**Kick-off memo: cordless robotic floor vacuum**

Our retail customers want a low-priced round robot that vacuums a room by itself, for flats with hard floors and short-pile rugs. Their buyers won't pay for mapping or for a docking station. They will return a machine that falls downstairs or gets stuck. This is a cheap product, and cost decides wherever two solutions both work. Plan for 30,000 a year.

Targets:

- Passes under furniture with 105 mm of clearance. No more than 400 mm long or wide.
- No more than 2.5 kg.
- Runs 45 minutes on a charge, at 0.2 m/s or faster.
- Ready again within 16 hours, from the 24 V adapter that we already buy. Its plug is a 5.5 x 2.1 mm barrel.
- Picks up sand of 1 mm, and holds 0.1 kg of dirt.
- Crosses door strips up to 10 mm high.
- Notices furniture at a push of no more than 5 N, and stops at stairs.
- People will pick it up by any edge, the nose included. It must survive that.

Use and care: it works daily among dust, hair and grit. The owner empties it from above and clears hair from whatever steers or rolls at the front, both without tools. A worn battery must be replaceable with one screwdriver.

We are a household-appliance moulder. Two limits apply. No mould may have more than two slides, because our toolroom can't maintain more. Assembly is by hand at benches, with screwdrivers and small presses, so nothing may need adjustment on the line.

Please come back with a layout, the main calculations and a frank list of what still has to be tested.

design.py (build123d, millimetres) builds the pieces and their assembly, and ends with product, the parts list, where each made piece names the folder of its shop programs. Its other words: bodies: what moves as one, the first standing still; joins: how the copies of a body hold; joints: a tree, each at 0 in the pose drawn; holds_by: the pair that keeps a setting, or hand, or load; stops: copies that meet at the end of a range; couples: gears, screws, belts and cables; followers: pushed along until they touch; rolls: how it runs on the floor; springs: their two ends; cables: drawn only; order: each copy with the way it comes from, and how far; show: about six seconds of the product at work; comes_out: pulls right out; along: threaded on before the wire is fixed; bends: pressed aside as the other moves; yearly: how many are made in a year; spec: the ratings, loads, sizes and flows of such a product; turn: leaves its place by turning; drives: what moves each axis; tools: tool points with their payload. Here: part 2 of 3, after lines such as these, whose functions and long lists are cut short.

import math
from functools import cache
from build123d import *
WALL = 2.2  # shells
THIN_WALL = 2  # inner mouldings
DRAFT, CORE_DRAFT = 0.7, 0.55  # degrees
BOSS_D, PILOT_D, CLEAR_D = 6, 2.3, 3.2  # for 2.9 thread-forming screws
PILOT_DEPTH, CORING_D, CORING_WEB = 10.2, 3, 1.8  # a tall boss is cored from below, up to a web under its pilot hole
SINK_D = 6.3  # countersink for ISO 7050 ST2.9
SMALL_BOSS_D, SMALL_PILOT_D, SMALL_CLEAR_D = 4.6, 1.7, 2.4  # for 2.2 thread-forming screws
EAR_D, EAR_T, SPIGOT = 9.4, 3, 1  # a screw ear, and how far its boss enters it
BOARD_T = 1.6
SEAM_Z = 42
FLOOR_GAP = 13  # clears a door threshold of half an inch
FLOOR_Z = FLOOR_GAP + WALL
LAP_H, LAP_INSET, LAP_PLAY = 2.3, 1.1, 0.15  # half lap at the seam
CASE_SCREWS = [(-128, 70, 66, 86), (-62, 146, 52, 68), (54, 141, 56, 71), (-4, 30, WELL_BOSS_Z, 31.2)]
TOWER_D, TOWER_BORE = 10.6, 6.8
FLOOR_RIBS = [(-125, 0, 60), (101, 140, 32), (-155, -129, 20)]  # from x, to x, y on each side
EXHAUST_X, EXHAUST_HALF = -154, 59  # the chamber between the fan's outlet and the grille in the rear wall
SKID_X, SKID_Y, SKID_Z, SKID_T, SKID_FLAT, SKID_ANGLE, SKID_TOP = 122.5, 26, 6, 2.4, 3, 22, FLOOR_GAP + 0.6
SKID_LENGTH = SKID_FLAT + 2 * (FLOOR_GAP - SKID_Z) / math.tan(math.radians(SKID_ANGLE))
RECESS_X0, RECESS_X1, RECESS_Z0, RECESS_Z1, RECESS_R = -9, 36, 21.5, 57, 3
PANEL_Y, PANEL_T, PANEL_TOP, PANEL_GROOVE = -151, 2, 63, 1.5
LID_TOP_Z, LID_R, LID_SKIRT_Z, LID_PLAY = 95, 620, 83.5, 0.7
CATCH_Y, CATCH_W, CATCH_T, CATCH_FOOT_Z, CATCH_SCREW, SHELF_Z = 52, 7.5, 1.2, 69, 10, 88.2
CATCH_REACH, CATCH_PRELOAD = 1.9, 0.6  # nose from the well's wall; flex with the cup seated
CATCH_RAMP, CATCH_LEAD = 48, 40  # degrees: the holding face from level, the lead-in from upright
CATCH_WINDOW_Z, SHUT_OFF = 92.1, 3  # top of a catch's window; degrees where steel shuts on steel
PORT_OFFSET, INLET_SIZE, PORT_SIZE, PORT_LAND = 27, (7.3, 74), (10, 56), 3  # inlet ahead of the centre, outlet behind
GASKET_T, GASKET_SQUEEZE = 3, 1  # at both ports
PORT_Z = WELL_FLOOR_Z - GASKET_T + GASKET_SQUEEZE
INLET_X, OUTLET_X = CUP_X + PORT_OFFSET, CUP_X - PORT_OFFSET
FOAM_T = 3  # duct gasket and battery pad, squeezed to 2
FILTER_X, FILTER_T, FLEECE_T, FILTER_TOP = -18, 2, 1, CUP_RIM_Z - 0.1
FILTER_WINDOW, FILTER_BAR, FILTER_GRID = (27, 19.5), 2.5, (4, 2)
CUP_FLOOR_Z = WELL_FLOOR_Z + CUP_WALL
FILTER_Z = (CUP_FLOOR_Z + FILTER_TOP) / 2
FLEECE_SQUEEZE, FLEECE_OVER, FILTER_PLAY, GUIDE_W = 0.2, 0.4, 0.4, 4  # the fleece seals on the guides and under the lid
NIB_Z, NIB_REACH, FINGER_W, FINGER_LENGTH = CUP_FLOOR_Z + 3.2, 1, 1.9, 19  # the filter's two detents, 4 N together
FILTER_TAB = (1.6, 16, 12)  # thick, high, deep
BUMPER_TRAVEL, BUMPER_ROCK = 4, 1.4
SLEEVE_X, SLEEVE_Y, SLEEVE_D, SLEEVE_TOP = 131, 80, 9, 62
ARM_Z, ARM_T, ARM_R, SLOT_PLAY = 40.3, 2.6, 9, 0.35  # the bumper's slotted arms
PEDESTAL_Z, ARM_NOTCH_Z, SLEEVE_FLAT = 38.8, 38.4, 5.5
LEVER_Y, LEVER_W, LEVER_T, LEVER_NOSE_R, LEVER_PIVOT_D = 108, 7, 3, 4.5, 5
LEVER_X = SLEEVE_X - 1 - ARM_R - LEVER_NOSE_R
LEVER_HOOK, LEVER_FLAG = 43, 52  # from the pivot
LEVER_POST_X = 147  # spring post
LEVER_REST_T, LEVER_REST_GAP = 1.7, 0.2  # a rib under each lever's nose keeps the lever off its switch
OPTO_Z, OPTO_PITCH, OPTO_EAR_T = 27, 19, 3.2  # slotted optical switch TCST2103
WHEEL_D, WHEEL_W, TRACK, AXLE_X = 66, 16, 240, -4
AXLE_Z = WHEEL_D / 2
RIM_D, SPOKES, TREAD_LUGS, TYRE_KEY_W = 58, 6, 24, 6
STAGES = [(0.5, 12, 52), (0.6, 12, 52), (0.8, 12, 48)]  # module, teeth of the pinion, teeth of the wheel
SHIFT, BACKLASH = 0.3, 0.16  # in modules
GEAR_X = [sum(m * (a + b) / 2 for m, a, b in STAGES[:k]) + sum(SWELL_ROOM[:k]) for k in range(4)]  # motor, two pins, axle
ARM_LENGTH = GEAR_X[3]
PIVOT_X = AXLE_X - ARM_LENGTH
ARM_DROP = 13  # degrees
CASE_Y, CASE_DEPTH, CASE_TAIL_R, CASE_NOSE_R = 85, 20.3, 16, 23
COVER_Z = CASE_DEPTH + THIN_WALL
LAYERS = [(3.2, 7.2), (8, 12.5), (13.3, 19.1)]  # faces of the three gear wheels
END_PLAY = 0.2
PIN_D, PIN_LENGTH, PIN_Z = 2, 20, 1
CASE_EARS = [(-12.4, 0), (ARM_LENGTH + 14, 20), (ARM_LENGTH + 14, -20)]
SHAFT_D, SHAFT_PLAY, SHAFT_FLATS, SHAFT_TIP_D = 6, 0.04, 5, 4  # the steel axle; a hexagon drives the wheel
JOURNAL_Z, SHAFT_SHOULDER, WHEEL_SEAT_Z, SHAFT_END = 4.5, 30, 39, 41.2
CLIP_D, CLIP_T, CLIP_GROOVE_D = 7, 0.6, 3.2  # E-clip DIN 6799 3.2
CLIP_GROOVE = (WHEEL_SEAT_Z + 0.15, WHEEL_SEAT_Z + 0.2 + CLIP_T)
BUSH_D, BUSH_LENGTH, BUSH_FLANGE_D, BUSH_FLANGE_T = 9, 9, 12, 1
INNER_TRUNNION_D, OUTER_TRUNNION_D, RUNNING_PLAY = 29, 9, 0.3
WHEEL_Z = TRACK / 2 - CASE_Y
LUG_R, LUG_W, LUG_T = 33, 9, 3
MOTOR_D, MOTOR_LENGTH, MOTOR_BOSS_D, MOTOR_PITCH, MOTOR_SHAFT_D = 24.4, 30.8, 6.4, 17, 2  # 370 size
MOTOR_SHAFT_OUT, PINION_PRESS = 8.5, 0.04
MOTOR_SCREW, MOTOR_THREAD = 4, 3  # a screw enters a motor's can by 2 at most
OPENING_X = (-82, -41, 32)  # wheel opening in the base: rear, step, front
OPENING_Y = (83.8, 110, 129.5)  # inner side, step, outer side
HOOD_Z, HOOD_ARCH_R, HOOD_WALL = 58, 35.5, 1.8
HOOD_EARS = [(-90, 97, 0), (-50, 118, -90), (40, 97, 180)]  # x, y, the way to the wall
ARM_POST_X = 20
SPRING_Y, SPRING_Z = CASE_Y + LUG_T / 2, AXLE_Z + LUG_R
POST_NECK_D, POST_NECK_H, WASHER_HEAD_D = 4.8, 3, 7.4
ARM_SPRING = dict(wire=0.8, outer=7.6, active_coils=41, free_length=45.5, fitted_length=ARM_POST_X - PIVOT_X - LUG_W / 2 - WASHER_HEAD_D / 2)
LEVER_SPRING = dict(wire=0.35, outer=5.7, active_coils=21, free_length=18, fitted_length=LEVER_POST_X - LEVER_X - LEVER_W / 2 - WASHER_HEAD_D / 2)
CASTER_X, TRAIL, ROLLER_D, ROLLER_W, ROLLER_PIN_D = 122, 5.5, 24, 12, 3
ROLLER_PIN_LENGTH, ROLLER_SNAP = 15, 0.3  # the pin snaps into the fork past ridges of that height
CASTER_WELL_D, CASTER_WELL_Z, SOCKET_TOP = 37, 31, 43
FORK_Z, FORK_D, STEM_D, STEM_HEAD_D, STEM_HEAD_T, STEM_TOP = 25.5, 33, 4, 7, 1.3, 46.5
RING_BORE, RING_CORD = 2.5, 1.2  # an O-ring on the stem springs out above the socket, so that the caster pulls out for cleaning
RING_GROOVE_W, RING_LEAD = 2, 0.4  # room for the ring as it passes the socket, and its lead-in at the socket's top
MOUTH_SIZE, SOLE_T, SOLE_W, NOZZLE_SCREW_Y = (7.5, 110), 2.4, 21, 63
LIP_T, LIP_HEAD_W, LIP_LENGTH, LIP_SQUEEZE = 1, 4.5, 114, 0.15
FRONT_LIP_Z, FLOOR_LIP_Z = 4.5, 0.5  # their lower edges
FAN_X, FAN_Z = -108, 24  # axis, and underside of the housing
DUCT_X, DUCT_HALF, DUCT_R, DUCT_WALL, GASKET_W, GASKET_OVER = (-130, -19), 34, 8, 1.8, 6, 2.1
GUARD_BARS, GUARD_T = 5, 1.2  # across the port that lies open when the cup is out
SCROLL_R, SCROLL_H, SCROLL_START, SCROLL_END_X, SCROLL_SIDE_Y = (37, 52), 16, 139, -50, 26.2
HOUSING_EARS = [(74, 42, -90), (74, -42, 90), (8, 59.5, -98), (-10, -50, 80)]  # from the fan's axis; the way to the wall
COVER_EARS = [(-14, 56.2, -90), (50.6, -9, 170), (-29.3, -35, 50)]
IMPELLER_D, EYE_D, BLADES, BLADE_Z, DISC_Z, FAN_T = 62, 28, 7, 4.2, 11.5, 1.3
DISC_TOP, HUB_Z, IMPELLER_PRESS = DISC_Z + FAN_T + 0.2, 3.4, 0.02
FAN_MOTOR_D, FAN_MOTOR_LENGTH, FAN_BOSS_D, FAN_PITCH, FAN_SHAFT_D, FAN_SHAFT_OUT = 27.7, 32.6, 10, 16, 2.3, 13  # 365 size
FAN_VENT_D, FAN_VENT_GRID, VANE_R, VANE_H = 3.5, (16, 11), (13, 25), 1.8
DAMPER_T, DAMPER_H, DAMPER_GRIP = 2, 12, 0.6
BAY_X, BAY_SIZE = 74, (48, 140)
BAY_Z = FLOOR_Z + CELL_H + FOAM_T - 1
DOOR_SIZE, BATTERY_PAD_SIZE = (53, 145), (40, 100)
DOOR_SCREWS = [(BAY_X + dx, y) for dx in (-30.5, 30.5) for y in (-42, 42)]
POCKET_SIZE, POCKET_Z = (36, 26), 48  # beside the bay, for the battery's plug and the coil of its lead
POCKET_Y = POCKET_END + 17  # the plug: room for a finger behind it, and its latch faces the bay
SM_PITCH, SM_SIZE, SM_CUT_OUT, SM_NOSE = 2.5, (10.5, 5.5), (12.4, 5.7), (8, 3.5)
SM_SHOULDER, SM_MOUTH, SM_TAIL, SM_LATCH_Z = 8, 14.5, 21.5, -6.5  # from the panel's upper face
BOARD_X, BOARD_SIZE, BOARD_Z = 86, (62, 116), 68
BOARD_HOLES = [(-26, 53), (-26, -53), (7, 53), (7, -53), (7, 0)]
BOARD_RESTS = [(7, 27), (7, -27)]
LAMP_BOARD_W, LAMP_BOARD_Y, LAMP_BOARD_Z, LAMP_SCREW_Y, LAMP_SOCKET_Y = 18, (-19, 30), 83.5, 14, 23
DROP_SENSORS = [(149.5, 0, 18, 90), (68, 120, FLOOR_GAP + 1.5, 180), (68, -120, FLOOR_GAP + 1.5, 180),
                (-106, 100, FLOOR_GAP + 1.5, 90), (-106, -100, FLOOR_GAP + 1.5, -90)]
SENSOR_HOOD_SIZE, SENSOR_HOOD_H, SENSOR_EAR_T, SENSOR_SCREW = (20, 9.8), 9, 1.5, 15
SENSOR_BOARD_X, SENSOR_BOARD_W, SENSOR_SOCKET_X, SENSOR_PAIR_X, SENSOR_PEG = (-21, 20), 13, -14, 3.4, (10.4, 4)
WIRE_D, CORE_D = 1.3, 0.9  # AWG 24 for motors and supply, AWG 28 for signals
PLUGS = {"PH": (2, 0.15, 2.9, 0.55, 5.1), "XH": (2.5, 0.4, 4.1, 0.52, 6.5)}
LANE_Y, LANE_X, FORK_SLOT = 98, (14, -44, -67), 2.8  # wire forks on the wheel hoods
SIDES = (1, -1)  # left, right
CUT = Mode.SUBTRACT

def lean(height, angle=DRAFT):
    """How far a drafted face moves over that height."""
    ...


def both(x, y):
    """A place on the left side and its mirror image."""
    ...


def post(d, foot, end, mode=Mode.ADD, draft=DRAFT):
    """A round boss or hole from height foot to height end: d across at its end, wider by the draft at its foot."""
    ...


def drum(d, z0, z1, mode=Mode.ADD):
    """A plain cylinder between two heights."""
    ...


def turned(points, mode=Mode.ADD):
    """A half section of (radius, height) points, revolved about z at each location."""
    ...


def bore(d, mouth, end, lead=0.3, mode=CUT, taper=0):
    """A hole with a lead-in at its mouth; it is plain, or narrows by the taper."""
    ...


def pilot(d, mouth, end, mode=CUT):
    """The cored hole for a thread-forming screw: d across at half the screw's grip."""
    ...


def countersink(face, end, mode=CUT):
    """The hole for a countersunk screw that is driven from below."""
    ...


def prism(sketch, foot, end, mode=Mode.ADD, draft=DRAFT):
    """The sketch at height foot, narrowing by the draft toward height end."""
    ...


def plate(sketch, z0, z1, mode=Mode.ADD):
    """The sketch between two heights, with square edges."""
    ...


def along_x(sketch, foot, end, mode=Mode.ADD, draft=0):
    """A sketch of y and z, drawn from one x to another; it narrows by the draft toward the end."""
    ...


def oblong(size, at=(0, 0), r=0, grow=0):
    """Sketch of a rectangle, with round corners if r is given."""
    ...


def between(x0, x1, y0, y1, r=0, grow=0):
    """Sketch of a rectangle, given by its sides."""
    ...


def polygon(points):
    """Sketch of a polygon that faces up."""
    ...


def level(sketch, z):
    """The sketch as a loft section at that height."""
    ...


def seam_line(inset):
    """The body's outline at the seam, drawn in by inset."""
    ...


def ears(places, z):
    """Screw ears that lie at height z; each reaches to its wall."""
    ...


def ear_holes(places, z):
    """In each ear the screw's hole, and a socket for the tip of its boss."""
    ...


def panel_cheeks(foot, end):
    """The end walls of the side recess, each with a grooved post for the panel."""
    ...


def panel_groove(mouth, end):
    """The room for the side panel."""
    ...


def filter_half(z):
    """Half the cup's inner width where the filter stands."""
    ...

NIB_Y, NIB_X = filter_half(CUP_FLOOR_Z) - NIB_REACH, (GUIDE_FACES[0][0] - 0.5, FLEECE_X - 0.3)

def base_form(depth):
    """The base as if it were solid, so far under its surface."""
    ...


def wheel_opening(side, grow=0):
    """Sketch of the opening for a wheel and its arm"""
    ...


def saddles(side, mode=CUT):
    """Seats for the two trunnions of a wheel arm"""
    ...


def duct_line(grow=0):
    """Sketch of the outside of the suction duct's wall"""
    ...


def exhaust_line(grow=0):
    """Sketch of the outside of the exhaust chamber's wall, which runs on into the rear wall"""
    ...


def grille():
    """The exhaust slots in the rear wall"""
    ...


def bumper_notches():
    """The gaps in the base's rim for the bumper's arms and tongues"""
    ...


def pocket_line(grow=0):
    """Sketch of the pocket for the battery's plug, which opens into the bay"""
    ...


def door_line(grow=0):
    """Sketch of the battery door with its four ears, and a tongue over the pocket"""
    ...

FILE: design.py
def sensor_place(x, y, z, heading):
    return Location((x, y, z), (0, 0, heading))


HOOD_HOLES = [p for ear in HOOD_EARS for p in both(*ear[:2])]
LEVER_PIVOTS, LEVER_POSTS = both(LEVER_X, LEVER_Y), both(LEVER_POST_X, LEVER_Y - LEVER_HOOK)
PIVOT_TOP, LEVER_POST_TOP = ARM_Z + LEVER_T / 2 + 0.3, ARM_Z + POST_NECK_H / 2
TALL_BOSSES = [(HOOD_HOLES, AXLE_Z + SPIGOT), (LEVER_PIVOTS, PIVOT_TOP), (LEVER_POSTS, LEVER_POST_TOP)]


def base_pockets():
    """All that is sunk into the base from below"""
    under = FLOOR_GAP - 1
    with BuildPart() as pockets:
        prism(oblong(BAY_SIZE, (BAY_X, 0), 5), under, BAY_Z)
        prism(pocket_line(), under, POCKET_Z)
        plate(door_line(0.25), under, FLOOR_Z)
        with Locations((CASTER_X, 0)):
            post(CASTER_WELL_D, under, CASTER_WELL_Z)
        for x, y, top, _ in CASE_SCREWS:
            with Locations(*both(x, y)):
                post(TOWER_BORE, under, top - WALL)
        for places, top in TALL_BOSSES:
            with Locations(*places):
                post(CORING_D, under, top - PILOT_DEPTH - CORING_WEB)
        with Locations(*both(SLEEVE_X, SLEEVE_Y)):
            post(SLEEVE_D + 4, under, PEDESTAL_Z - WALL)
        for side in SIDES:
            prism(wheel_opening(side, lean(AXLE_Z - under)), under, AXLE_Z)
        prism(between(RECESS_X0, RECESS_X1, -170, PANEL_Y + 4), under, RECESS_Z0 - WALL)
    return pockets.part


def side_recess():
    """The base's part of the side recess."""
    prism(between(RECESS_X0, RECESS_X1, -170, PANEL_Y, grow=0.3), SEAM_Z + 1, RECESS_Z0, draft=SHUT_OFF)


@cache
def make_base():
    foot = FLOOR_GAP + 1
    lever_z = ARM_Z - LEVER_T / 2
    opto_holes = [p for dy in SIDES for p in both(LEVER_X, LEVER_Y - LEVER_FLAG + dy * OPTO_PITCH / 2)]
    housing_holes = [(FAN_X + x, y) for x, y, _ in HOUSING_EARS]
    board_holes = [(BOARD_X + x, y) for x, y in BOARD_HOLES]
    with BuildPart() as fittings:  # all that stands inside
        prism(duct_line(), foot, FAN_Z - FOAM_T + 1)
        prism(duct_line(-DUCT_WALL + 0.15), FAN_Z, foot, CUT)
        # exhaust chamber, with a notch for the fan's outlet
        prism(exhaust_line(), foot, FAN_Z + SCROLL_H - 0.2)
        prism(exhaust_line(-DUCT_WALL), FAN_Z + SCROLL_H, foot, CUT)
        prism(between(EXHAUST_X - 5, EXHAUST_X + 3, SCROLL_SIDE_Y, SCROLL_R[1], grow=THIN_WALL + 0.8), FAN_Z + SCROLL_H, FAN_Z - 0.3, CUT)
        # battery bay, with the main board's bosses on its roof
        prism(oblong(BAY_SIZE, (BAY_X, 0), 5, THIN_WALL), foot, BAY_Z + WALL)
        prism(pocket_line(THIN_WALL), foot, POCKET_Z + THIN_WALL)
        plate(door_line(THIN_WALL), foot, FLOOR_Z + THIN_WALL)
        with Locations(*board_holes):
            post(SMALL_BOSS_D, BAY_Z, BOARD_Z)
            pilot(SMALL_PILOT_D, BOARD_Z, BAY_Z + 1.3)
        with Locations(*[(BOARD_X + x, y) for x, y in BOARD_RESTS]):
            post(2.6, BAY_Z, BOARD_Z)
        with Locations(*DOOR_SCREWS):
            post(BOSS_D, foot, FLOOR_GAP + 12)
        with Locations((CASTER_X, 0)):
            post(CASTER_WELL_D + 2 * THIN_WALL, foot, CASTER_WELL_Z + WALL)
            post(STEM_D + 4.4, CASTER_WELL_Z, SOCKET_TOP)
        for side in SIDES:
            prism(wheel_opening(side, WALL + lean(AXLE_Z - foot)), foot, AXLE_Z)
        with Locations(*HOOD_HOLES):
            post(BOSS_D, foot, AXLE_Z + SPIGOT)
        with Locations(*housing_holes):
            post(BOSS_D, foot, FAN_Z + SPIGOT)
        for x, y, top, _ in CASE_SCREWS:
            with Locations(*both(x, y)):
                post(TOWER_D, foot, top + SPIGOT)
        # the bumper's pedestals, lever rests and pivots, spring posts and switch bosses
        with Locations(*both(SLEEVE_X, SLEEVE_Y)):
            post(SLEEVE_D + 4 + 2 * THIN_WALL, foot, PEDESTAL_Z)
            prism(between(LEVER_X - BUMPER_TRAVEL - SLEEVE_X, 0, -LEVER_REST_T / 2, LEVER_REST_T / 2), foot, lever_z - LEVER_REST_GAP,
                  draft=CORE_DRAFT)
        with Locations(*LEVER_PIVOTS):
            post(BOSS_D + 0.6, foot, lever_z)
            post(LEVER_PIVOT_D, lever_z, PIVOT_TOP)
        with Locations(*LEVER_POSTS):
            post(BOSS_D, foot, LEVER_POST_TOP - POST_NECK_H)
            drum(POST_NECK_D, LEVER_POST_TOP - POST_NECK_H, LEVER_POST_TOP)
        with Locations(*opto_holes):
            post(BOSS_D, foot, OPTO_Z)
        for sensor in DROP_SENSORS:
            with Locations(sensor_place(*sensor)), Locations((SENSOR_SCREW, 0)):
                post(BOSS_D, foot - sensor[2], SENSOR_HOOD_H - SENSOR_EAR_T)
        for x0, x1, y in FLOOR_RIBS:
            for side in SIDES:
                prism(between(x0, x1, side * y - 0.7, side * y + 0.7), foot, FLOOR_Z + 4)
        # side recess
        prism(between(RECESS_X0, RECESS_X1, -170, PANEL_Y + 4, grow=2.3), foot, RECESS_Z0)
        panel_cheeks(RECESS_Z0 - 1, SEAM_Z)
        for side in SIDES:
            saddles(side)
        for x, y, top, _ in CASE_SCREWS:
            with Locations(*both(x, y)):
                r = BOSS_D / 2 + 0.15
                turned([(0, top - 4), (CLEAR_D / 2, top - 4), (CLEAR_D / 2, top), (r, top), (r + 0.4, top + SPIGOT), (0, top + SPIGOT)], CUT)
        for places, mouth, end in (
                (housing_holes, FAN_Z + SPIGOT, FLOOR_Z), (opto_holes, OPTO_Z, FLOOR_Z),
                *((places, top, top - PILOT_DEPTH) for places, top in TALL_BOSSES)):
            with Locations(*places):
                pilot(PILOT_D, mouth, end)
        with Locations(*[sensor_place(*sensor) for sensor in DROP_SENSORS]), Locations((SENSOR_SCREW, 0)):
            pilot(PILOT_D, SENSOR_HOOD_H - SENSOR_EAR_T, 0.55)
    with BuildPart() as outside:
        plate(between(-200, 200, -200, 200), 0, SEAM_Z + 1)
        add(base_form(WALL / 2), mode=CUT)
    with BuildPart() as lap:
        plate(between(-200, 200, -200, 200), SEAM_Z, SEAM_Z + LAP_H + 1)
        plate(seam_line(LAP_INSET + LAP_PLAY), SEAM_Z, SEAM_Z + LAP_H + 1, CUT)
        plate(between(RECESS_X0 - 4, RECESS_X1 + 4, -170, -140), SEAM_Z, SEAM_Z + LAP_H + 1)
    with BuildPart() as openings:
        add(base_pockets())
        side_recess()
        panel_groove(SEAM_Z + 1, RECESS_Z0)
        # notches, slots, windows and holes
        bumper_notches()
        grille()
        plate(oblong((MOUTH_SIZE[0] + 2 * LIP_T, LIP_LENGTH), (INLET_X, 0), grow=0.1), FLOOR_GAP - 1, FLOOR_Z + 1)
        plate(oblong(SM_CUT_OUT, (BAY_X, POCKET_Y)), POCKET_Z - 1, POCKET_Z + THIN_WALL + 1)
        for sensor in DROP_SENSORS:
            with Locations(sensor_place(*sensor)):
                prism(oblong(SENSOR_HOOD_SIZE, r=1.5, grow=0.35), SENSOR_HOOD_H, FLOOR_GAP - 1 - sensor[2])
        with Locations((CASTER_X, 0)):
            bore(STEM_D + 0.35, CASTER_WELL_Z, SOCKET_TOP, mode=Mode.ADD, taper=CORE_DRAFT)
            bore(STEM_D, SOCKET_TOP, CASTER_WELL_Z, RING_LEAD, Mode.ADD)
        with Locations(*both(SLEEVE_X, SLEEVE_Y)):
            bore(SLEEVE_D + 0.3, PEDESTAL_Z - WALL, PEDESTAL_Z, mode=Mode.ADD)
        with Locations(*DOOR_SCREWS):
            pilot(PILOT_D, FLOOR_Z, FLOOR_GAP + 10.4, Mode.ADD)
        with Locations(*both(INLET_X, NOZZLE_SCREW_Y)):
            countersink(FLOOR_GAP, FLOOR_Z, Mode.ADD)
        with Locations(*both(SKID_X, SKID_Y)):
            plate(oblong((SKID_LENGTH, SKID_T), grow=0.1), FLOOR_GAP - 1, SKID_TOP)
            drum(SMALL_BOSS_D + 1.2, FLOOR_GAP - 1, SKID_TOP)
            drum(SMALL_CLEAR_D, SKID_TOP, FLOOR_Z + 1)
    with BuildPart() as tub:
        add(base_form(0))
        add(base_form(WALL), mode=CUT)
        add(lap.part, mode=CUT)
    with BuildPart() as base:
        add(fittings.part)
        add(outside.part, mode=CUT)
        add(tub.part)
        add(openings.part, mode=CUT)
    return base.part


def make_skid():
    """Origin on the floor, under its screw."""
    with BuildPart() as skid:
        with BuildSketch(Plane.XZ) as ramps:
            half = [(SKID_FLAT / 2, SKID_Z), (SKID_LENGTH / 2, FLOOR_GAP), (SKID_LENGTH / 2, SKID_TOP)]
            Polygon(*half, *((-x, z) for x, z in half[::-1]), align=None)
            fillet(ramps.vertices().group_by(Axis.Y)[0], 6)
        extrude(amount=SKID_T, both=True)
        prism(oblong((SKID_LENGTH + 2, SKID_T)), SKID_TOP, 0, Mode.INTERSECT)
        post(SMALL_BOSS_D, SKID_TOP, SKID_Z + 1)
        pilot(SMALL_PILOT_D, SKID_TOP, SKID_Z + 2.1)
    return skid.part


def make_battery_door():
    with BuildPart() as door:
        plate(door_line(), FLOOR_GAP, FLOOR_Z)
        with Locations(*DOOR_SCREWS):
            countersink(FLOOR_GAP, FLOOR_Z)
        with Locations((BAY_X, DOOR_SIZE[1] / 2 - 12)), GridLocations(0, 3.5, 1, 3):  # thumb grip
            plate(oblong((20, 1.6), r=0.6), FLOOR_GAP, FLOOR_GAP + 0.5, CUT)
    return door.part


def make_battery_pad():
    with BuildPart() as pad:
        plate(oblong(BATTERY_PAD_SIZE, r=4), 0, FOAM_T)
    return pad.part


# ================================================================ cup fittings
def make_cup_catch():
    """A leaf with a ramped nose that presses the lid down. Origin on the well's wall, at floor level."""
    face, foot, tip, top = 0.3, CATCH_FOOT_Z + THIN_WALL, -CATCH_REACH, CATCH_WINDOW_Z - 0.5
    back, touch = face + CATCH_T, -LID_PLAY - CATCH_PRELOAD
    nose, root = SHELF_Z + lean(touch - tip, CATCH_RAMP), SHELF_Z - lean(face - touch, CATCH_RAMP)
    with BuildSketch() as side:
        Polygon((face, CATCH_FOOT_Z), (CATCH_SCREW + 4, CATCH_FOOT_Z), (CATCH_SCREW + 4, foot), (back + 0.8, foot), (back, foot + 0.8), (back, top),
                (tip + lean(top - nose - 0.2, CATCH_LEAD), top), (tip, nose + 0.2), (tip, nose), (face, root), align=None)
    with BuildPart() as flat:
        prism(side.sketch, 0, CATCH_W / 2)
        mirror(about=Plane.XY)
    with BuildPart() as catch:
        add(flat.part, rotation=(90, 0, 0))
        with Locations((CATCH_SCREW, 0)):
            drum(CLEAR_D, CATCH_FOOT_Z, foot, CUT)
    return catch.part


def filter_corners(over=0):
    """x across the robot, y up."""
    a, b = filter_half(CUP_FLOOR_Z) - FILTER_PLAY, filter_half(FILTER_TOP) - FILTER_PLAY
    return [(-a, CUP_FLOOR_Z), (a, CUP_FLOOR_Z), (b, FILTER_TOP + over), (-b, FILTER_TOP + over)]


def filter_line(over=0):
    with BuildSketch() as sketch:
        Polygon(*filter_corners(over), align=None)
        fillet(sketch.vertices(), 1)
    return sketch.sketch


def make_filter_frame():
    half, edge = FILTER_T / 2, filter_corners()[1][0]
    with BuildPart() as frame:
        plate(filter_line(), -half, half)
        with Locations((0, FILTER_Z)), GridLocations(*(size + FILTER_BAR for size in FILTER_WINDOW), *FILTER_GRID):
            plate(oblong(FILTER_WINDOW, r=2), -FILTER_T, FILTER_T, CUT)
        root = CUP_FLOOR_Z + FINGER_LENGTH
        for side in SIDES:
            # a slit frees a finger, whose notch takes the cup's nib
            plate(between(side * (edge - FINGER_W - 1.3), side * (edge - FINGER_W), CUP_FLOOR_Z - 1, root, 0.6), -half, half, CUT)
            plate(polygon([(side * (NIB_Y + out), z) for out, z in ((-0.1, NIB_Z), (1.9, NIB_Z - 2), (1.9, NIB_Z + 4.9), (-0.1, NIB_Z + 0.5))]),
                  -half, half, CUT)
            # a wedge fills the draft between the guides, and presses the fleece against the front one
            rise = [(z, -half - 2 * lean(z - CUP_FLOOR_Z, CORE_DRAFT) - 0.05) for z in (root + 4, FILTER_TOP - 1.5)]
            along_x(polygon([(root + 1, -half), *rise, (FILTER_TOP - 1.5, -half)]), *sorted((side * (edge - 2.5), side * (edge - 0.9))))
        prism(oblong(FILTER_TAB[:2], (0, FILTER_TOP - 1 - FILTER_TAB[1] / 2), 0.5), -half, -half - FILTER_TAB[2])  # tab to pull it by
    return frame.part


def make_filter_fleece():
    with BuildPart() as fleece:
        plate(filter_line(FLEECE_OVER), 0, FLEECE_T)
    return fleece.part


def gasket(size):
    with BuildPart() as ring:
        plate(oblong(size, r=2, grow=PORT_LAND), 0, GASKET_T)
        plate(oblong(size, r=2), 0, GASKET_T, CUT)
    return ring.part


def make_inlet_gasket():
    return gasket(INLET_SIZE)


def make_port_gasket():
    return gasket(PORT_SIZE)


# ================================================================ nozzle
def nozzle_funnel(depth):
    """The funnel from the floor slot to the cup's inlet, so far under its outside."""
    grow, drop = PORT_LAND - depth, depth / 3
    rows = [(FLOOR_Z, MOUTH_SIZE, grow + 0.05), (FLOOR_Z + SOLE_T + 1 - drop, MOUTH_SIZE, grow), (PORT_Z - drop, INLET_SIZE, grow - 0.02)]
    with BuildPart() as funnel:
        loft([level(oblong(size, (INLET_X, 0), 2, more), z) for z, size, more in rows], ruled=True)
    return funnel.part


def make_nozzle():
    """It stands on the base's floor and clamps the heads of both lips."""
    with BuildPart() as nozzle:
        add(nozzle_funnel(0))
        plate(oblong((SOLE_W, 2 * NOZZLE_SCREW_Y + EAR_D), (INLET_X, 0), 4), FLOOR_Z, FLOOR_Z + SOLE_T)
        for x, y in both(INLET_X, (MOUTH_SIZE[1] + LIP_LENGTH) / 4):  # spigots that enter the base's slot, between the lips
            plate(oblong((MOUTH_SIZE[0], (LIP_LENGTH - MOUTH_SIZE[1]) / 2 - 0.2), (x, y), 0.5), FLOOR_GAP + 0.3, FLOOR_Z)
        add(nozzle_funnel(PORT_LAND), mode=CUT)
        plate(oblong(INLET_SIZE, (INLET_X, 0), 2, -0.02), PORT_Z - PORT_LAND / 3, PORT_Z, CUT)
        for side in SIDES:
            near = INLET_X + side * MOUTH_SIZE[0] / 2
            plate(between(near, near + side * (LIP_HEAD_W + 0.3), -LIP_LENGTH / 2 - 0.2, LIP_LENGTH / 2 + 0.2), FLOOR_Z,
                  FLOOR_Z + LIP_T - LIP_SQUEEZE, CUT)
        with Locations(*both(INLET_X, NOZZLE_SCREW_Y)):
            post(BOSS_D, FLOOR_Z + 1, FLOOR_GAP + 12)
            pilot(PILOT_D, FLOOR_Z, FLOOR_GAP + 10.4)
    return nozzle.part


def lip_section(edge):
    """The L section of a lip that hangs down to that height: x away from the slot, y up."""
    top = FLOOR_Z + LIP_T
    return [(0, edge), (LIP_T, edge), (LIP_T, FLOOR_Z), (LIP_HEAD_W, FLOOR_Z), (LIP_HEAD_W, top), (0, top)]


def lip(edge):
    with BuildPart() as strip:
        plate(polygon(lip_section(edge)), -LIP_LENGTH / 2, LIP_LENGTH / 2)
    return strip.part


def make_front_lip():
    return lip(FRONT_LIP_Z)


def make_floor_lip():
    return lip(FLOOR_LIP_Z)


# ================================================================ fan: origin on its axis, under the housing
def scroll_line(grow=0, past=0):
    """Sketch of the volute with its outlet, which points to the rear and runs on by past."""
    inner, outside = SCROLL_SIDE_Y - grow, grow > 1
    tongue = 180 - math.degrees(math.asin(inner / (SCROLL_R[0] + grow))) if outside else SCROLL_START
    points = [Vector(SCROLL_R[0] + (SCROLL_R[1] - SCROLL_R[0]) * k / 8 + grow, 0).rotate(Axis.Z, tongue + (450 - tongue) * k / 8) for k in range(9)]
    with BuildSketch() as sketch:
        with BuildLine():
            for k in range(0, len(points) - 1, 2):
                ThreePointArc(*points[k:k + 3])
            corners = [points[-1], (SCROLL_END_X - past, points[-1].Y), (SCROLL_END_X - past, inner)]
            Polyline(*corners, *([] if outside else [(points[0].X, inner)]), points[0])
        make_face()
    return sketch.sketch


def outlet_collar(foot, end, grow, mode=Mode.ADD):
    """The neck that rises to the cup's outlet."""
    prism(oblong(PORT_SIZE, (OUTLET_X - FAN_X, 0), 2, grow), foot, end, mode)


def make_fan_housing():
    top = PORT_Z - FAN_Z
    with BuildPart() as housing:
        loft([level(scroll_line(THIN_WALL + 0.2, 0.2), 0), level(scroll_line(THIN_WALL), SCROLL_H)], ruled=True)
        plate(duct_line(3).moved(Location((-FAN_X, 0))), 0, THIN_WALL)
        ears(HOUSING_EARS, 0)
        with Locations(*[ear[:2] for ear in COVER_EARS]):
            post(BOSS_D, 0, SCROLL_H + SPIGOT)
            pilot(PILOT_D, SCROLL_H + SPIGOT, THIN_WALL)
        loft([level(scroll_line(0, 2), THIN_WALL), level(scroll_line(0.2, 2), SCROLL_H + 0.01)], ruled=True, mode=CUT)
        outlet_collar(1, top, PORT_LAND + 0.1)
        outlet_collar(0, top - THIN_WALL, PORT_LAND - THIN_WALL + 0.1, CUT)
        plate(oblong(PORT_SIZE, (OUTLET_X - FAN_X, 0), 2), 0, top, CUT)
        with Locations((OUTLET_X - FAN_X, 0)), GridLocations(0, (PORT_SIZE[1] + GUARD_T) / (GUARD_BARS + 1), 1, GUARD_BARS):
            plate(oblong((PORT_SIZE[0] + 1, GUARD_T)), top - THIN_WALL, top)
        drum(EYE_D + 4, 0, THIN_WALL, CUT)
        ear_holes(HOUSING_EARS, 0)
    return housing.part


def make_fan_cover():
    face = SCROLL_H + THIN_WALL
    with BuildSketch() as roof:  # of the exhaust chamber; it follows the base's rear wall
        add(seam_line(WALL + 0.4))
        add(between(-200, EXHAUST_X + 18, -EXHAUST_HALF, EXHAUST_HALF, 3), mode=Mode.INTERSECT)
    with BuildPart() as cover:
        plate(scroll_line(THIN_WALL), SCROLL_H, face)
        plate(roof.sketch.moved(Location((-FAN_X, 0))), SCROLL_H, face)
        ears(COVER_EARS, SCROLL_H)
        seat = FAN_MOTOR_D + 2 * DAMPER_T
        post(seat + 3.4, face, face + DAMPER_H)
        post(seat - 0.3, face + DAMPER_H, face, CUT)
        with PolarLocations(seat / 2 + 7, 4, 45):
            prism(oblong((12, 1.4)), face, face + 4)
        drum(FAN_BOSS_D + 0.15, SCROLL_H, face, CUT)  # 365 motor: boss 10, two M2.5 at 16
        with Locations(*both(0, FAN_PITCH / 2)):
            drum(2.7, SCROLL_H, face, CUT)
        with GridLocations(*FAN_VENT_GRID, 2, 2):  # under the vents in the motor's face
            drum(FAN_VENT_D + 0.5, SCROLL_H, face, CUT)
        ear_holes(COVER_EARS, SCROLL_H)
    return cover.part


def make_motor_damper():
    with BuildPart() as damper:
        drum(FAN_MOTOR_D + 2 * DAMPER_T, 0, DAMPER_H)
        drum(FAN_MOTOR_D - DAMPER_GRIP, 0, DAMPER_H, CUT)
    return damper.part


def make_impeller():
    """Backward-curved blades under a disc; it turns anticlockwise seen from above."""
    r0, r1 = EYE_D / 2 + 2.1, IMPELLER_D / 2 - 0.8
    with BuildSketch() as blade:
        with BuildLine(mode=Mode.PRIVATE) as path:
            ThreePointArc((r0, 0), Vector((r0 + r1) / 2, 0).rotate(Axis.Z, -31), Vector(r1, 0).rotate(Axis.Z, -55))
        SlotArc(path.edge(), FAN_T)
    with BuildPart() as impeller:
        drum(IMPELLER_D, DISC_Z, DISC_TOP)
        with PolarLocations(0, BLADES):
            prism(blade.sketch, DISC_Z, BLADE_Z)
            plate(between(*VANE_R, -0.5, 0.5, 0.4), DISC_TOP, DISC_TOP + VANE_H)
        turned([(0, HUB_Z), (2, HUB_Z), (2.9, HUB_Z + 1.4), (3.3, DISC_Z - 1), (4.3, DISC_Z), (0, DISC_Z)])
        # press fit on the knurl; the bore is blind, so that a gate on the hub's nose leaves no weld line
        bore(FAN_SHAFT_D - IMPELLER_PRESS, DISC_TOP, SCROLL_H + THIN_WALL - FAN_SHAFT_OUT - 0.3)
    return impeller.part


def make_impeller_shroud():
    eye, low = EYE_D / 2, BLADE_Z - FAN_T
    with BuildPart() as shroud:
        turned([(eye + 0.1, 0.6), (eye + 1.3, 0.6), (eye + 1.4, low), (IMPELLER_D / 2, low), (IMPELLER_D / 2, BLADE_Z), (eye + 1.4, BLADE_Z),
                (eye + 1.2, BLADE_Z + 0.8), (eye + 0.1, BLADE_Z + 0.8), (eye, low)])
    return shroud.part


def make_duct_gasket():
    with BuildPart() as gasket:
        plate(duct_line(GASKET_OVER), 0, FOAM_T)
        plate(duct_line(GASKET_OVER - GASKET_W), 0, FOAM_T, CUT)
    return gasket.part


# ================================================================ wheel units
def gear_line(module, teeth, shift, first=0):
    """Sketch of an involute gear, 20 degrees, with a tooth at first (in pitches) from +x."""
    pressure = math.radians(20)
    pitch = module * teeth / 2
    base, tip, root = pitch * math.cos(pressure), pitch + module * (1 + shift), pitch - module * (1.25 - shift)
    low = max(base, root)

    def flank(k, r, side):
        roll = math.acos(min(base / r, 1))
        half = (math.pi / 2 + 2 * shift * math.tan(pressure) - BACKLASH / 2) / teeth + math.tan(pressure) - pressure - math.tan(roll) + roll
        angle = 2 * math.pi * (k + first) / teeth + side * half
        return r * math.cos(angle), r * math.sin(angle)

    outline = []
    for k in range(teeth):
        for side in SIDES:
            outline.append(Edge.make_three_point_arc(*(flank(k, r, side) for r in (low, 0.55 * low + 0.45 * tip, tip))))
            if root < low:
                outline.append(Edge.make_line(flank(k, root, side), flank(k, low, side)))
        outline.append(Edge.make_line(flank(k, tip, -1), flank(k, tip, 1)))
        outline.append(Edge.make_line(flank(k, root, 1), flank(k + 1, root, -1)))
    face = Face(Wire(outline))
    return face if face.normal_at().Z > 0 else -face


def gear_wheel(stage, hub_d):
    """The large gear of a stage: rim and hub joined by a web on its outboard side."""
    module, _, teeth = STAGES[stage]
    low, high = LAYERS[stage]
    plate(gear_line(module, teeth, -SHIFT, 0.5), low, high)
    rim = module * (teeth / 2 - 1.55) - 1.5
    turned([(hub_d / 2, low), (rim, low), (rim - 0.1, high - 1.8), (hub_d / 2 + 0.1, high - 1.8)], CUT)


PINION_ENDS, PINION_TOP = (LAYERS[0][0] - 0.6, LAYERS[0][1] + 0.4), MOTOR_SHAFT_OUT + 1.4


def make_motor_pinion():
    low, high = PINION_ENDS
    with BuildPart() as pinion:
        plate(gear_line(*STAGES[0][:2], SHIFT), low, high)
        # press fit on the knurl; the bore is blind, so that a gate on the cap leaves no weld line
        post(4.6, high, PINION_TOP)
        bore(MOTOR_SHAFT_D - PINION_PRESS, low, MOTOR_SHAFT_OUT + 0.2, 0.2)
    return pinion.part


CLUSTER_ENDS = [LAYERS[1][1] + 0.5, LAYERS[2][1] + 0.3]

def cluster_gear(stage):
    """The wheel of one stage in one piece with the pinion of the next."""
    with BuildPart() as cluster:
        gear_wheel(stage, 5.5)
        plate(gear_line(*STAGES[stage + 1][:2], SHIFT), LAYERS[stage][1], CLUSTER_ENDS[stage])
        bore(PIN_D + 0.15, LAYERS[stage][0], CLUSTER_ENDS[stage])
    return cluster.part


def make_first_gear():
    return cluster_gear(0)


def make_second_gear():
    return cluster_gear(1)


def make_output_gear():
    with BuildPart() as gear:
        gear_wheel(2, SHAFT_D + 4.6)
        bore(SHAFT_D - SHAFT_PLAY - 0.06, *LAYERS[2])  # press fit on the axle's knurl
    return gear.part


def hexagon(flats):
    with BuildSketch() as sketch:
        RegularPolygon(flats / 2, 6, major_radius=False)
    return sketch.sketch


def axle_profile():
    """Half section of the axle as it is headed, without its hexagon."""
    r, tip, step = (SHAFT_D - SHAFT_PLAY) / 2, SHAFT_TIP_D / 2, WHEEL_SEAT_Z - 0.8
    return [(0, JOURNAL_Z), (r - 0.4, JOURNAL_Z), (r, JOURNAL_Z + 0.4), (r, step), (tip, step + 0.6), (tip, SHAFT_END - 0.4), (tip - 0.4, SHAFT_END),
            (0, SHAFT_END)]


def make_wheel_axle():
    with BuildPart() as outside:
        drum(2 * SHAFT_D, SHAFT_SHOULDER, WHEEL_SEAT_Z)
        plate(hexagon(SHAFT_FLATS), SHAFT_SHOULDER, WHEEL_SEAT_Z, CUT)
    with BuildPart() as axle:
        turned(axle_profile())
        add(outside.part, mode=CUT)
        turned([(CLIP_GROOVE_D / 2, CLIP_GROOVE[0]), (SHAFT_D, CLIP_GROOVE[0]), (SHAFT_D, CLIP_GROOVE[1]), (CLIP_GROOVE_D / 2, CLIP_GROOVE[1])], CUT)
    return axle.part


def case_line(grow=0):
    """Sketch of the gear case: a small circle at the motor, a large one at the axle."""
    slope = math.degrees(math.asin((CASE_NOSE_R - CASE_TAIL_R) / ARM_LENGTH))
    tail, nose = CASE_TAIL_R + grow, CASE_NOSE_R + grow
    a, b = Vector(0, tail).rotate(Axis.Z, slope), Vector(ARM_LENGTH, 0) + Vector(0, nose).rotate(Axis.Z, slope)
    with BuildSketch() as sketch:
        with BuildLine():
            ThreePointArc((b.X, -b.Y), (ARM_LENGTH + nose, 0), b)
            Line(b, a)
            ThreePointArc(a, (-tail, 0), (a.X, -a.Y))
            Line((a.X, -a.Y), (b.X, -b.Y))
        make_face()
    return sketch.sketch


def bush_seat(mouth, way):
    """Press fit for a flanged bush 6 x 9: drafted from its mouth, with a plain land at the far end."""
    r, depth = (BUSH_D - 0.08) / 2, BUSH_LENGTH - BUSH_FLANGE_T + 0.2
    wide = r + lean(depth - 2.2, CORE_DRAFT)
    turned([(x, mouth + way * z) for x, z in ((0, 0), (wide + 0.3, 0), (wide, 0.3), (r, depth - 2.2), (r, depth), (0, depth))], CUT)


INNER_BUSH_Z = LAYERS[2][0] - END_PLAY - BUSH_FLANGE_T


@cache
def make_right_gear_case():
    with BuildPart() as case:
        prism(case_line(lean(CASE_DEPTH)), 0, CASE_DEPTH)
        # lug for the spring
        plate(between(-LUG_W / 2, LUG_W / 2, 0, LUG_R + LUG_W / 2, LUG_W / 2 - 0.1), 0, LUG_T)
        with Locations((LUG_W / 2 - 3, LUG_R)):
            drum(2, 0, LUG_T, CUT)
        prism(case_line(-1.6), CASE_DEPTH, THIN_WALL, CUT)
        with Locations(*CASE_EARS):
            post(SMALL_BOSS_D, 0, CASE_DEPTH)
            pilot(SMALL_PILOT_D, CASE_DEPTH, 4.5)
        prism(between(0.8 - CASE_TAIL_R, CASE_EARS[0][0] - 1.3, -2, 2), 1, CASE_DEPTH - 1.2)  # ties the rear boss to the wall
        for x, (low, _) in zip(GEAR_X[1:3], LAYERS):
            with Locations((x, 0)):
                post(5, 1, low - END_PLAY)
                bore(PIN_D + 0.02, low - END_PLAY, PIN_Z)
        with Locations((ARM_LENGTH, 0)):
            post(BUSH_D + 3.4, 1, INNER_BUSH_Z)
            bush_seat(INNER_BUSH_Z, -1)
            drum(BUSH_D - 2, THIN_WALL, INNER_BUSH_Z, CUT)
        # the sleeve round the motor is the inner trunnion
        r, collar, end = INNER_TRUNNION_D / 2, OPENING_Y[0] - CASE_Y + RUNNING_PLAY, -6
        turned([(MOTOR_D / 2 + 0.1, 0), (r + 1.4, 0), (r + 1.4, collar), (r + 0.03, collar), (r - 0.04, end + 0.4), (r - 0.4, end),
                (MOTOR_D / 2 + 0.5, end), (MOTOR_D / 2 + 0.18, end + 0.4)])
        drum(MOTOR_BOSS_D + 0.1, 0, THIN_WALL, CUT)  # 370 motor: boss 6.4, two M3 at 17
        with Locations(*both(0, MOTOR_PITCH / 2)):
            drum(CLEAR_D, 0, THIN_WALL, CUT)
    return case.part


def make_left_gear_case():
    with BuildPart() as case:
        mirror(make_right_gear_case(), about=Plane.XZ)
    return case.part


def make_gear_cover():
    with BuildPart() as cover:
        plate(case_line(-1.75), CASE_DEPTH - 1, CASE_DEPTH)  # lip that keeps the grease in
        plate(case_line(-2.85), CASE_DEPTH - 1, CASE_DEPTH, CUT)
        with Locations(*CASE_EARS):
            drum(SMALL_BOSS_D + 0.5, CASE_DEPTH - 1, CASE_DEPTH, CUT)
        plate(case_line(), CASE_DEPTH, COVER_Z)
        with Locations(*CASE_EARS):
            drum(SMALL_BOSS_D + 0.4, CASE_DEPTH, COVER_Z)
            drum(SMALL_CLEAR_D, CASE_DEPTH, COVER_Z, CUT)
        for x, end in zip(GEAR_X[1:3], CLUSTER_ENDS):
            with Locations((x, 0)):
                post(5, CASE_DEPTH, end + 2 * END_PLAY)
                bore(PIN_D + 0.04 + 2 * lean(PIN_Z + PIN_LENGTH - end, CORE_DRAFT), end + 2 * END_PLAY, PIN_Z + PIN_LENGTH + 0.2, taper=CORE_DRAFT)
        with Locations((ARM_LENGTH, 0)):
            post(BUSH_D + 3.6, COVER_Z, CASE_DEPTH + BUSH_LENGTH - BUSH_FLANGE_T)
            bush_seat(CASE_DEPTH, 1)
        # outer trunnion
        r, collar, end = OUTER_TRUNNION_D / 2, OPENING_Y[1] - CASE_Y - RUNNING_PLAY, 29.5
        turned([(r - 1.9, COVER_Z), (r + 1.2, COVER_Z), (r + 1.15, collar), (r + 0.03, collar), (r - 0.04, end - 0.4), (r - 0.4, end),
                (r - 1.8, end)])
    return cover.part


def make_wheel_hub():
    """Origin in the wheel's middle plane, z outboard."""
    rim, half = RIM_D / 2, WHEEL_W / 2
    near, seat = SHAFT_SHOULDER - WHEEL_Z, WHEEL_SEAT_Z - WHEEL_Z
    with BuildPart() as hub:
        turned([(0, near), (5.1, near), (5.2, -1), (rim - 1.9, -1), (rim - 1.75, -half), (rim - 0.1, -half), (rim, -1), (rim + 1, -0.8),
                (rim + 1, 0.8), (rim, 1),
                (rim - 0.1, half), (rim - 1.75, half), (rim - 1.9, 1), (5.1, 1), (5, seat), (0, seat)])
        with PolarLocations(rim / 2 + 1.5, SPOKES):
            prism(oblong((rim - 5.5, 1.4)), 0.5, seat - 0.3)
        with PolarLocations(rim + 1.1, SPOKES, 180 / SPOKES):  # notches that drive the tyre
            plate(oblong((2, TYRE_KEY_W)), -1, 1, CUT)
        prism(hexagon(SHAFT_FLATS + 2 * lean(seat - near, CORE_DRAFT)), near, seat, CUT, CORE_DRAFT)  # snug on the axle at its far end
    return hub.part


def make_tyre():
    rim, r, half = RIM_D / 2, WHEEL_D / 2, WHEEL_W / 2
    with BuildPart() as tyre:
        turned([(rim - 0.2, -half), (r - 1, -half), (r, -half + 1.5), (r, half - 1.5), (r - 1, half), (rim - 0.2, half), (rim - 0.2, 1),
                (rim + 1, 0.9), (rim + 1, -0.9), (rim - 0.2, -1)])
        with PolarLocations(rim + 1.1, SPOKES, 180 / SPOKES):  # keys in the rim's notches
            plate(oblong((1.8, TYRE_KEY_W - 0.2)), -1.2, 1.2)
        for side in SIDES:  # two rows of tread, half a pitch apart
            with PolarLocations(r, TREAD_LUGS, side * 90 / TREAD_LUGS):
                plate(oblong((3, 3.2), r=0.5), side * 0.6, side * half, CUT)
    return tyre.part


def hood_form(side, grow):
    """The wheel hood as if it were solid: its inside, grown by so much."""
    (_, x1, x2), (_, y1, y2) = OPENING_X, OPENING_Y
    with BuildPart() as form:
        prism(between(x1, x2, side * y1, side * y2, grow=grow), AXLE_Z, AXLE_Z + 40)
        with Locations((AXLE_X, side * TRACK / 2, AXLE_Z)):
            Cylinder(HOOD_ARCH_R + grow, 40, rotation=(90, 0, 0), mode=Mode.INTERSECT)
        prism(wheel_opening(side, grow), AXLE_Z, HOOD_Z + grow)
    return form.part


def lug_slot():
    """The sides of the slot for the spring's lug, on the left side; its front end stops the arm's drop."""
    drop = math.radians(ARM_DROP)
    front = (HOOD_Z + HOOD_WALL - AXLE_Z) * math.tan(drop) + LUG_W / 2 / math.cos(drop)
    return PIVOT_X - LUG_W / 2 - 1, PIVOT_X + front, CASE_Y - 0.7, CASE_Y + LUG_T + 0.8


@cache
def make_left_wheel_hood():
    roof = HOOD_Z + HOOD_WALL
    with BuildPart() as hood:
        add(hood_form(1, HOOD_WALL))
        ears(HOOD_EARS, AXLE_Z)
        add(hood_form(1, 0), mode=CUT)
        ear_holes(HOOD_EARS, AXLE_Z)
        saddles(1)
        plate(between(*lug_slot()), HOOD_Z - 1, roof, CUT)
        # stop on which the arm carries the robot
        plate(between(AXLE_X - 1.2, AXLE_X + 1.2, CASE_Y + CASE_DEPTH + 0.2, OPENING_Y[1] - 0.5), AXLE_Z + CASE_NOSE_R, HOOD_Z + 1)
        with Locations(*[(x, LANE_Y) for x in LANE_X]), GridLocations(0, FORK_SLOT + 3, 1, 2):
            prism(oblong((1.4, 3)), roof - 0.5, roof + 9)  # wire forks
        with Locations((ARM_POST_X, SPRING_Y)):
            post(BOSS_D, roof - 0.5, SPRING_Z - POST_NECK_H / 2)
            drum(POST_NECK_D, roof, SPRING_Z + POST_NECK_H / 2)
            pilot(PILOT_D, SPRING_Z + POST_NECK_H / 2, HOOD_Z - 1)
    return hood.part


def make_right_wheel_hood():
    with BuildPart() as hood:
        mirror(make_left_wheel_hood(), about=Plane.XZ)
    return hood.part


def coil(spring):
    with BuildPart() as tube:
        drum(spring["outer"], 0, spring["fitted_length"])
        drum(spring["outer"] - 2 * spring["wire"], 0, spring["fitted_length"], CUT)
    return tube.part


def make_arm_spring():
    return coil(ARM_SPRING)


def make_lever_spring():
    return coil(LEVER_SPRING)


# ================================================================ caster: origin on the floor, under the stem
def make_caster_fork():
    axle, inner = ROLLER_D / 2, ROLLER_W / 2 + 0.3
    with BuildPart() as fork:
        for side in SIDES:
            prism(between(-13, 7, side * inner, side * (inner + 2.6)), FORK_Z + 0.5, axle - 5)
        with BuildSketch(Plane.XZ) as leg:
            Polygon((-12.5, FORK_Z + 0.5), (-TRAIL - 4, axle - 4), (-TRAIL + 4, axle - 4), (6.5, FORK_Z + 0.5), align=None)
            fillet(leg.vertices().group_by(Axis.Y)[0], 3)
        extrude(amount=20, both=True, mode=Mode.INTERSECT)
        top = CASTER_WELL_Z
        turned([(0, FORK_Z), (FORK_D / 2, FORK_Z), (FORK_D / 2 - 0.05, FORK_Z + WALL), (4.3, FORK_Z + WALL), (4.2, top), (0, top)])
        bore(STEM_D - 0.06, FORK_Z, top)  # press fit on the knurl
        # seats for the roller's pin, and the grooves that lead up to them, each with a ridge that the pin snaps past
        r, end = ROLLER_PIN_D / 2 + 0.03, ROLLER_PIN_LENGTH / 2 + 0.05
        with Locations((-TRAIL, 0, axle)):
            Cylinder(r, 2 * end, rotation=(90, 0, 0), mode=CUT)
        groove = [(end + 0.3, axle - 5), (end - ROLLER_SNAP, axle - 2.6), (end - ROLLER_SNAP, axle - 2.3), (end, axle - 1.6), (end, axle)]
        along_x(polygon([*groove, *((-y, z) for y, z in groove[::-1])]), -TRAIL - r - 0.1, -TRAIL + r + 0.1, CUT)
    return fork.part


def make_caster_roller():
    r, half, hole = ROLLER_D / 2, ROLLER_W / 2, (ROLLER_PIN_D + 0.2) / 2
    with BuildPart() as roller:
        with BuildSketch(Plane.XZ):
            with BuildLine():
                ThreePointArc((r - 1.2, -half + 0.4), (r, 0), (r - 1.2, half - 0.4))
                for side in SIDES:
                    Polyline((r - 1.2, side * (half - 0.4)), (r - 2.6, side * (half - 0.4)), (r - 2.8, side), (hole + 1.9, side),
                             (hole + 1.75, side * half),
                             (hole + lean(half, CORE_DRAFT), side * half), (hole, 0))
            make_face()
        revolve(axis=Axis.Z)
    return roller.part


def stem_profile():
    """Half section of the stem as it is headed."""
    r, head, low = STEM_D / 2, STEM_HEAD_D / 2, FORK_Z - STEM_HEAD_T
    return [(0, low), (head - 0.3, low), (head, low + 0.3), (head, FORK_Z), (r, FORK_Z), (r, STEM_TOP - 0.4), (r - 0.4, STEM_TOP), (0, STEM_TOP)]


STEM_GROOVE = (SOCKET_TOP + 0.1, SOCKET_TOP + 0.1 + RING_GROOVE_W)


def make_caster_stem():
    with BuildPart() as stem:
        turned(stem_profile())
        turned([(RING_BORE / 2, STEM_GROOVE[0]), (STEM_D, STEM_GROOVE[0]), (STEM_D, STEM_GROOVE[1]), (RING_BORE / 2, STEM_GROOVE[1])], CUT)
    return stem.part


# ================================================================ bumper fittings and sensors
def make_bumper_sleeve():
    r, seat = SLEEVE_D / 2, PEDESTAL_Z - WALL
    with BuildPart() as sleeve:
        turned([(r - 1.25, seat - 2), (r + 1.7, seat - 2), (r + 1.7, seat), (r + 0.05, seat), (r - 0.2, SLEEVE_TOP - 0.6), (r - 0.7, SLEEVE_TOP),
                (CLEAR_D / 2, SLEEVE_TOP), (CLEAR_D / 2, SLEEVE_TOP - 2), (r - 1.52, SLEEVE_TOP - 2)])
        plate(between(SLEEVE_FLAT, SLEEVE_D, -r, r), seat - 2, seat, CUT)  # a flat for the gate's scar
    return sleeve.part


def make_bumper_lever():
    """Origin on the pivot, x along the lever."""
    low = -LEVER_T / 2
    with BuildPart() as lever:
        with BuildSketch(Plane.XY.offset(low)):
            Circle(LEVER_PIVOT_D / 2 + 2.6)
            add(between(0, LEVER_FLAG + 2.5, -LEVER_W / 2, LEVER_W / 2, 1.5))
            with Locations((LEVER_Y - SLEEVE_Y, 0)):
                Circle(LEVER_NOSE_R)
            Circle(LEVER_PIVOT_D / 2 + 0.15, mode=CUT)
            with Locations((LEVER_HOOK, 0)):
                Circle(1, mode=CUT)
        extrude(amount=LEVER_T)
        prism(oblong((1.4, LEVER_W - 1), (LEVER_FLAG, 0)), low, OPTO_Z + 6 - ARM_Z)  # flag in the optical switch
    return lever.part


def make_sensor_hood():
    """Origin in the middle of its mouth."""
    top = SENSOR_HOOD_H
    with BuildPart() as hood:
        prism(oblong(SENSOR_HOOD_SIZE, r=1.5), top, 0)
        plate(between(-SENSOR_HOOD_SIZE[0] / 2 - 0.5, SENSOR_SCREW + 4, -SENSOR_BOARD_W / 2 + 0.3, SENSOR_BOARD_W / 2 - 0.3, 2),
              top - SENSOR_EAR_T, top)
        for side in SIDES:
            prism(between(side * 0.55, side * (SENSOR_HOOD_SIZE[0] / 2 - 1.15), -3.75, 3.75, 0.4), top, 0, CUT)
        with Locations((SENSOR_SCREW, 0)):
            drum(CLEAR_D, top - SENSOR_EAR_T, top, CUT)
        with Locations(SENSOR_PEG):
            post(1.5, top, top + BOARD_T, draft=3)
    return hood.part


def board(outline, holes):
    """A bare circuit board; holes are (x, y, d)."""
    with BuildPart() as bare:
        plate(outline, 0, BOARD_T)
        for x, y, d in holes:
            with Locations((x, y)):
                drum(d, 0, BOARD_T, CUT)
    return bare.part


MAIN_BOARD_HOLES = [(x, y, SMALL_CLEAR_D) for x, y in BOARD_HOLES]
LAMP_BOARD_HOLES = [(x, y, SMALL_CLEAR_D) for x, y in both(0, LAMP_SCREW_Y)]
SENSOR_BOARD_HOLES = [(SENSOR_SCREW, 0, CLEAR_D), (SENSOR_PEG[0], -SENSOR_PEG[1], 1.9)]


def make_main_board():
    return board(oblong(BOARD_SIZE, r=2), MAIN_BOARD_HOLES)


def make_lamp_board():
    return board(between(-LAMP_BOARD_W / 2, LAMP_BOARD_W / 2, *LAMP_BOARD_Y, 2), LAMP_BOARD_HOLES)


def make_drop_sensor_board():
    return board(between(*SENSOR_BOARD_X, -SENSOR_BOARD_W / 2, SENSOR_BOARD_W / 2, 2), SENSOR_BOARD_HOLES)


# ================================================================ bought parts
def screw(d, length, head_d, head_h, point, washer=0):
    """A pan head screw with a cross recess; origin under its head."""
    r, head = d / 2, head_d / 2
    under = [(washer / 2, 0), (washer / 2, 0.7), (head, 0.7)] if washer else [(head, 0)]
    with BuildPart() as part:
        turned([(0, -length), (r * (0.2 if point > 1 else 0.77), -length), (r, point - length), (r, 0), *under, (head, head_h * 0.55),
                (head * 0.64, head_h), (0, head_h)])
        with PolarLocations(0, 2, 0, 180):
            plate(oblong((head, d / 4)), head_h * 0.4, head_h, CUT)
    return part.part


def sunk_screw(d, length, head_d, point):
    """A countersunk thread-forming screw with a cross recess; origin on top of its head."""
    r, head = d / 2, head_d / 2
    with BuildPart() as part:
        turned([(0, -length), (r * 0.2, -length), (r, point - length), (r, r - SINK_D / 2), (head, head - SINK_D / 2), (head, 0), (0, 0)])
        with PolarLocations(0, 2, 0, 180):
            plate(oblong((head, d / 4)), -1.4, 0, CUT)
    return part.part


def motor_case(d, length, boss_d, boss_h, shaft_d, pitch, thread, vented=False):
    """A brushed motor's can; origin on its face, the shaft toward +z."""
    with BuildPart() as can:
        r, hole = d / 2, shaft_d / 2 + 0.02
        turned([(hole, boss_h), (boss_d / 2, boss_h), (boss_d / 2, 0), (r - 0.8, 0), (r, -0.8), (r, -length), (boss_d / 2, -length),
                (boss_d / 2, -length - 2), (hole, -length - 2)])
        with Locations(*both(0, pitch / 2)):
            drum(thread, -MOTOR_THREAD, 0, CUT)
        if vented:  # the air's way from the end cap past the winding to the face
            with GridLocations(*FAN_VENT_GRID, 2, 2):
                drum(FAN_VENT_D, -length, 0, CUT)
        with Locations((r - 3.5, 0), (3.5 - r, 0)):
            plate(oblong((0.6, 2.6)), -length - 4, -length)  # terminals
    return can.part


def motor_shaft(d, length, out):
    with BuildPart() as shaft:
        turned([(0, -length - 2), (d / 2, -length - 2), (d / 2, out - 0.3), (d / 2 - 0.3, out), (0, out)])
    return shaft.part


def dowel(d, length):
    with BuildPart() as pin:
        drum(d, 0, length)
        chamfer(pin.edges().filter_by(GeomType.CIRCLE), d / 10)
    return pin.part


def make_axle_bush():
    """Origin under its flange."""
    with BuildPart() as bush:
        drum(BUSH_FLANGE_D, -BUSH_FLANGE_T, 0)
        drum(BUSH_D, 0, BUSH_LENGTH - BUSH_FLANGE_T)
        bore(SHAFT_D, -BUSH_FLANGE_T, BUSH_LENGTH)
    return bush.part


def jst_plug(series, pins):
    """A keyed crimp housing; origin between its pins, on the face that goes in first."""
    pitch, end, thick, offset, inside = PLUGS[series]
    with BuildPart() as housing:
        for grow, z0, z1 in ((0, 0, inside), (0.6, inside, inside + 1.6)):
            plate(oblong((pins * pitch + 2 * end, thick), (0, -offset), grow=grow), z0, z1)
        with GridLocations(pitch, 0, pins, 1):
            drum(WIRE_D + 0.15, 0, inside + 1.6, CUT)
    return housing.part


def make_battery_socket():
    """The half with the socket contacts and the panel lock. Origin on the face of the panel that it is pushed into."""
    wing = SM_CUT_OUT[0] / 2
    with BuildPart() as socket:
        with BuildSketch(Plane.XZ):  # wings that spring out under the panel
            Polygon((wing - 0.05, 0), (wing - 0.05, -THIN_WALL), (wing + 0.5, -THIN_WALL), (SM_SIZE[0] / 2, -6), (0, -6), (0, 0), align=None)
            mirror(about=Plane.YZ)
        extrude(amount=1.5, both=True)
        plate(oblong(SM_SIZE), -SM_SHOULDER, 3)
        plate(oblong(SM_CUT_OUT, grow=1), 0, 1.5)
        plate(oblong(SM_NOSE), -SM_MOUTH, -SM_SHOULDER)
        plate(oblong((3.4, 1.2), (0, SM_SIZE[1] / 2)), SM_LATCH_Z, SM_LATCH_Z + 2, CUT)  # notch for the plug's latch
        with GridLocations(SM_PITCH, 0, 3, 1):
            drum(WIRE_D + 0.15, -SM_MOUTH, 3, CUT)
    return socket.part


def make_battery_plug():
    """The free half, with shrouded pins and the latch. Origin as for its socket."""
    side = SM_SIZE[1] / 2
    with BuildPart() as plug:
        with BuildSketch(Plane.YZ):  # latch, with a tail for the thumb
            Polygon((side, -15), (side + 0.9, -15), (side + 1.4, 2 - SM_TAIL), (side + 2.3, 2 - SM_TAIL), (side + 1, SM_LATCH_Z + 1.8),
                    (side + 0.1, SM_LATCH_Z + 1.8), (side - 0.5, SM_LATCH_Z + 0.5), (side - 0.5, SM_LATCH_Z), (side + 0.1, SM_LATCH_Z),
                    (side + 0.7, -13.5), (side, -13.5), align=None)
        extrude(amount=1.5, both=True)
        plate(oblong(SM_SIZE), -SM_TAIL, -SM_SHOULDER)
        plate(oblong(SM_NOSE, grow=0.05), -SM_MOUTH - 0.1, -SM_SHOULDER, CUT)
        with GridLocations(SM_PITCH, 0, 3, 1):
            drum(WIRE_D + 0.15, -SM_TAIL, -SM_MOUTH, CUT)
    return plug.part


def make_e_clip():
    with BuildPart() as clip:
        drum(CLIP_D, 0, CLIP_T)
        drum(CLIP_GROOVE_D, 0, CLIP_T, CUT)
        plate(between(0, CLIP_D, -1.35, 1.35), 0, CLIP_T, CUT)
    return clip.part


def make_caster_ring():
    with BuildPart() as ring:
        Torus((RING_BORE + RING_CORD) / 2, RING_CORD / 2)
    return ring.part
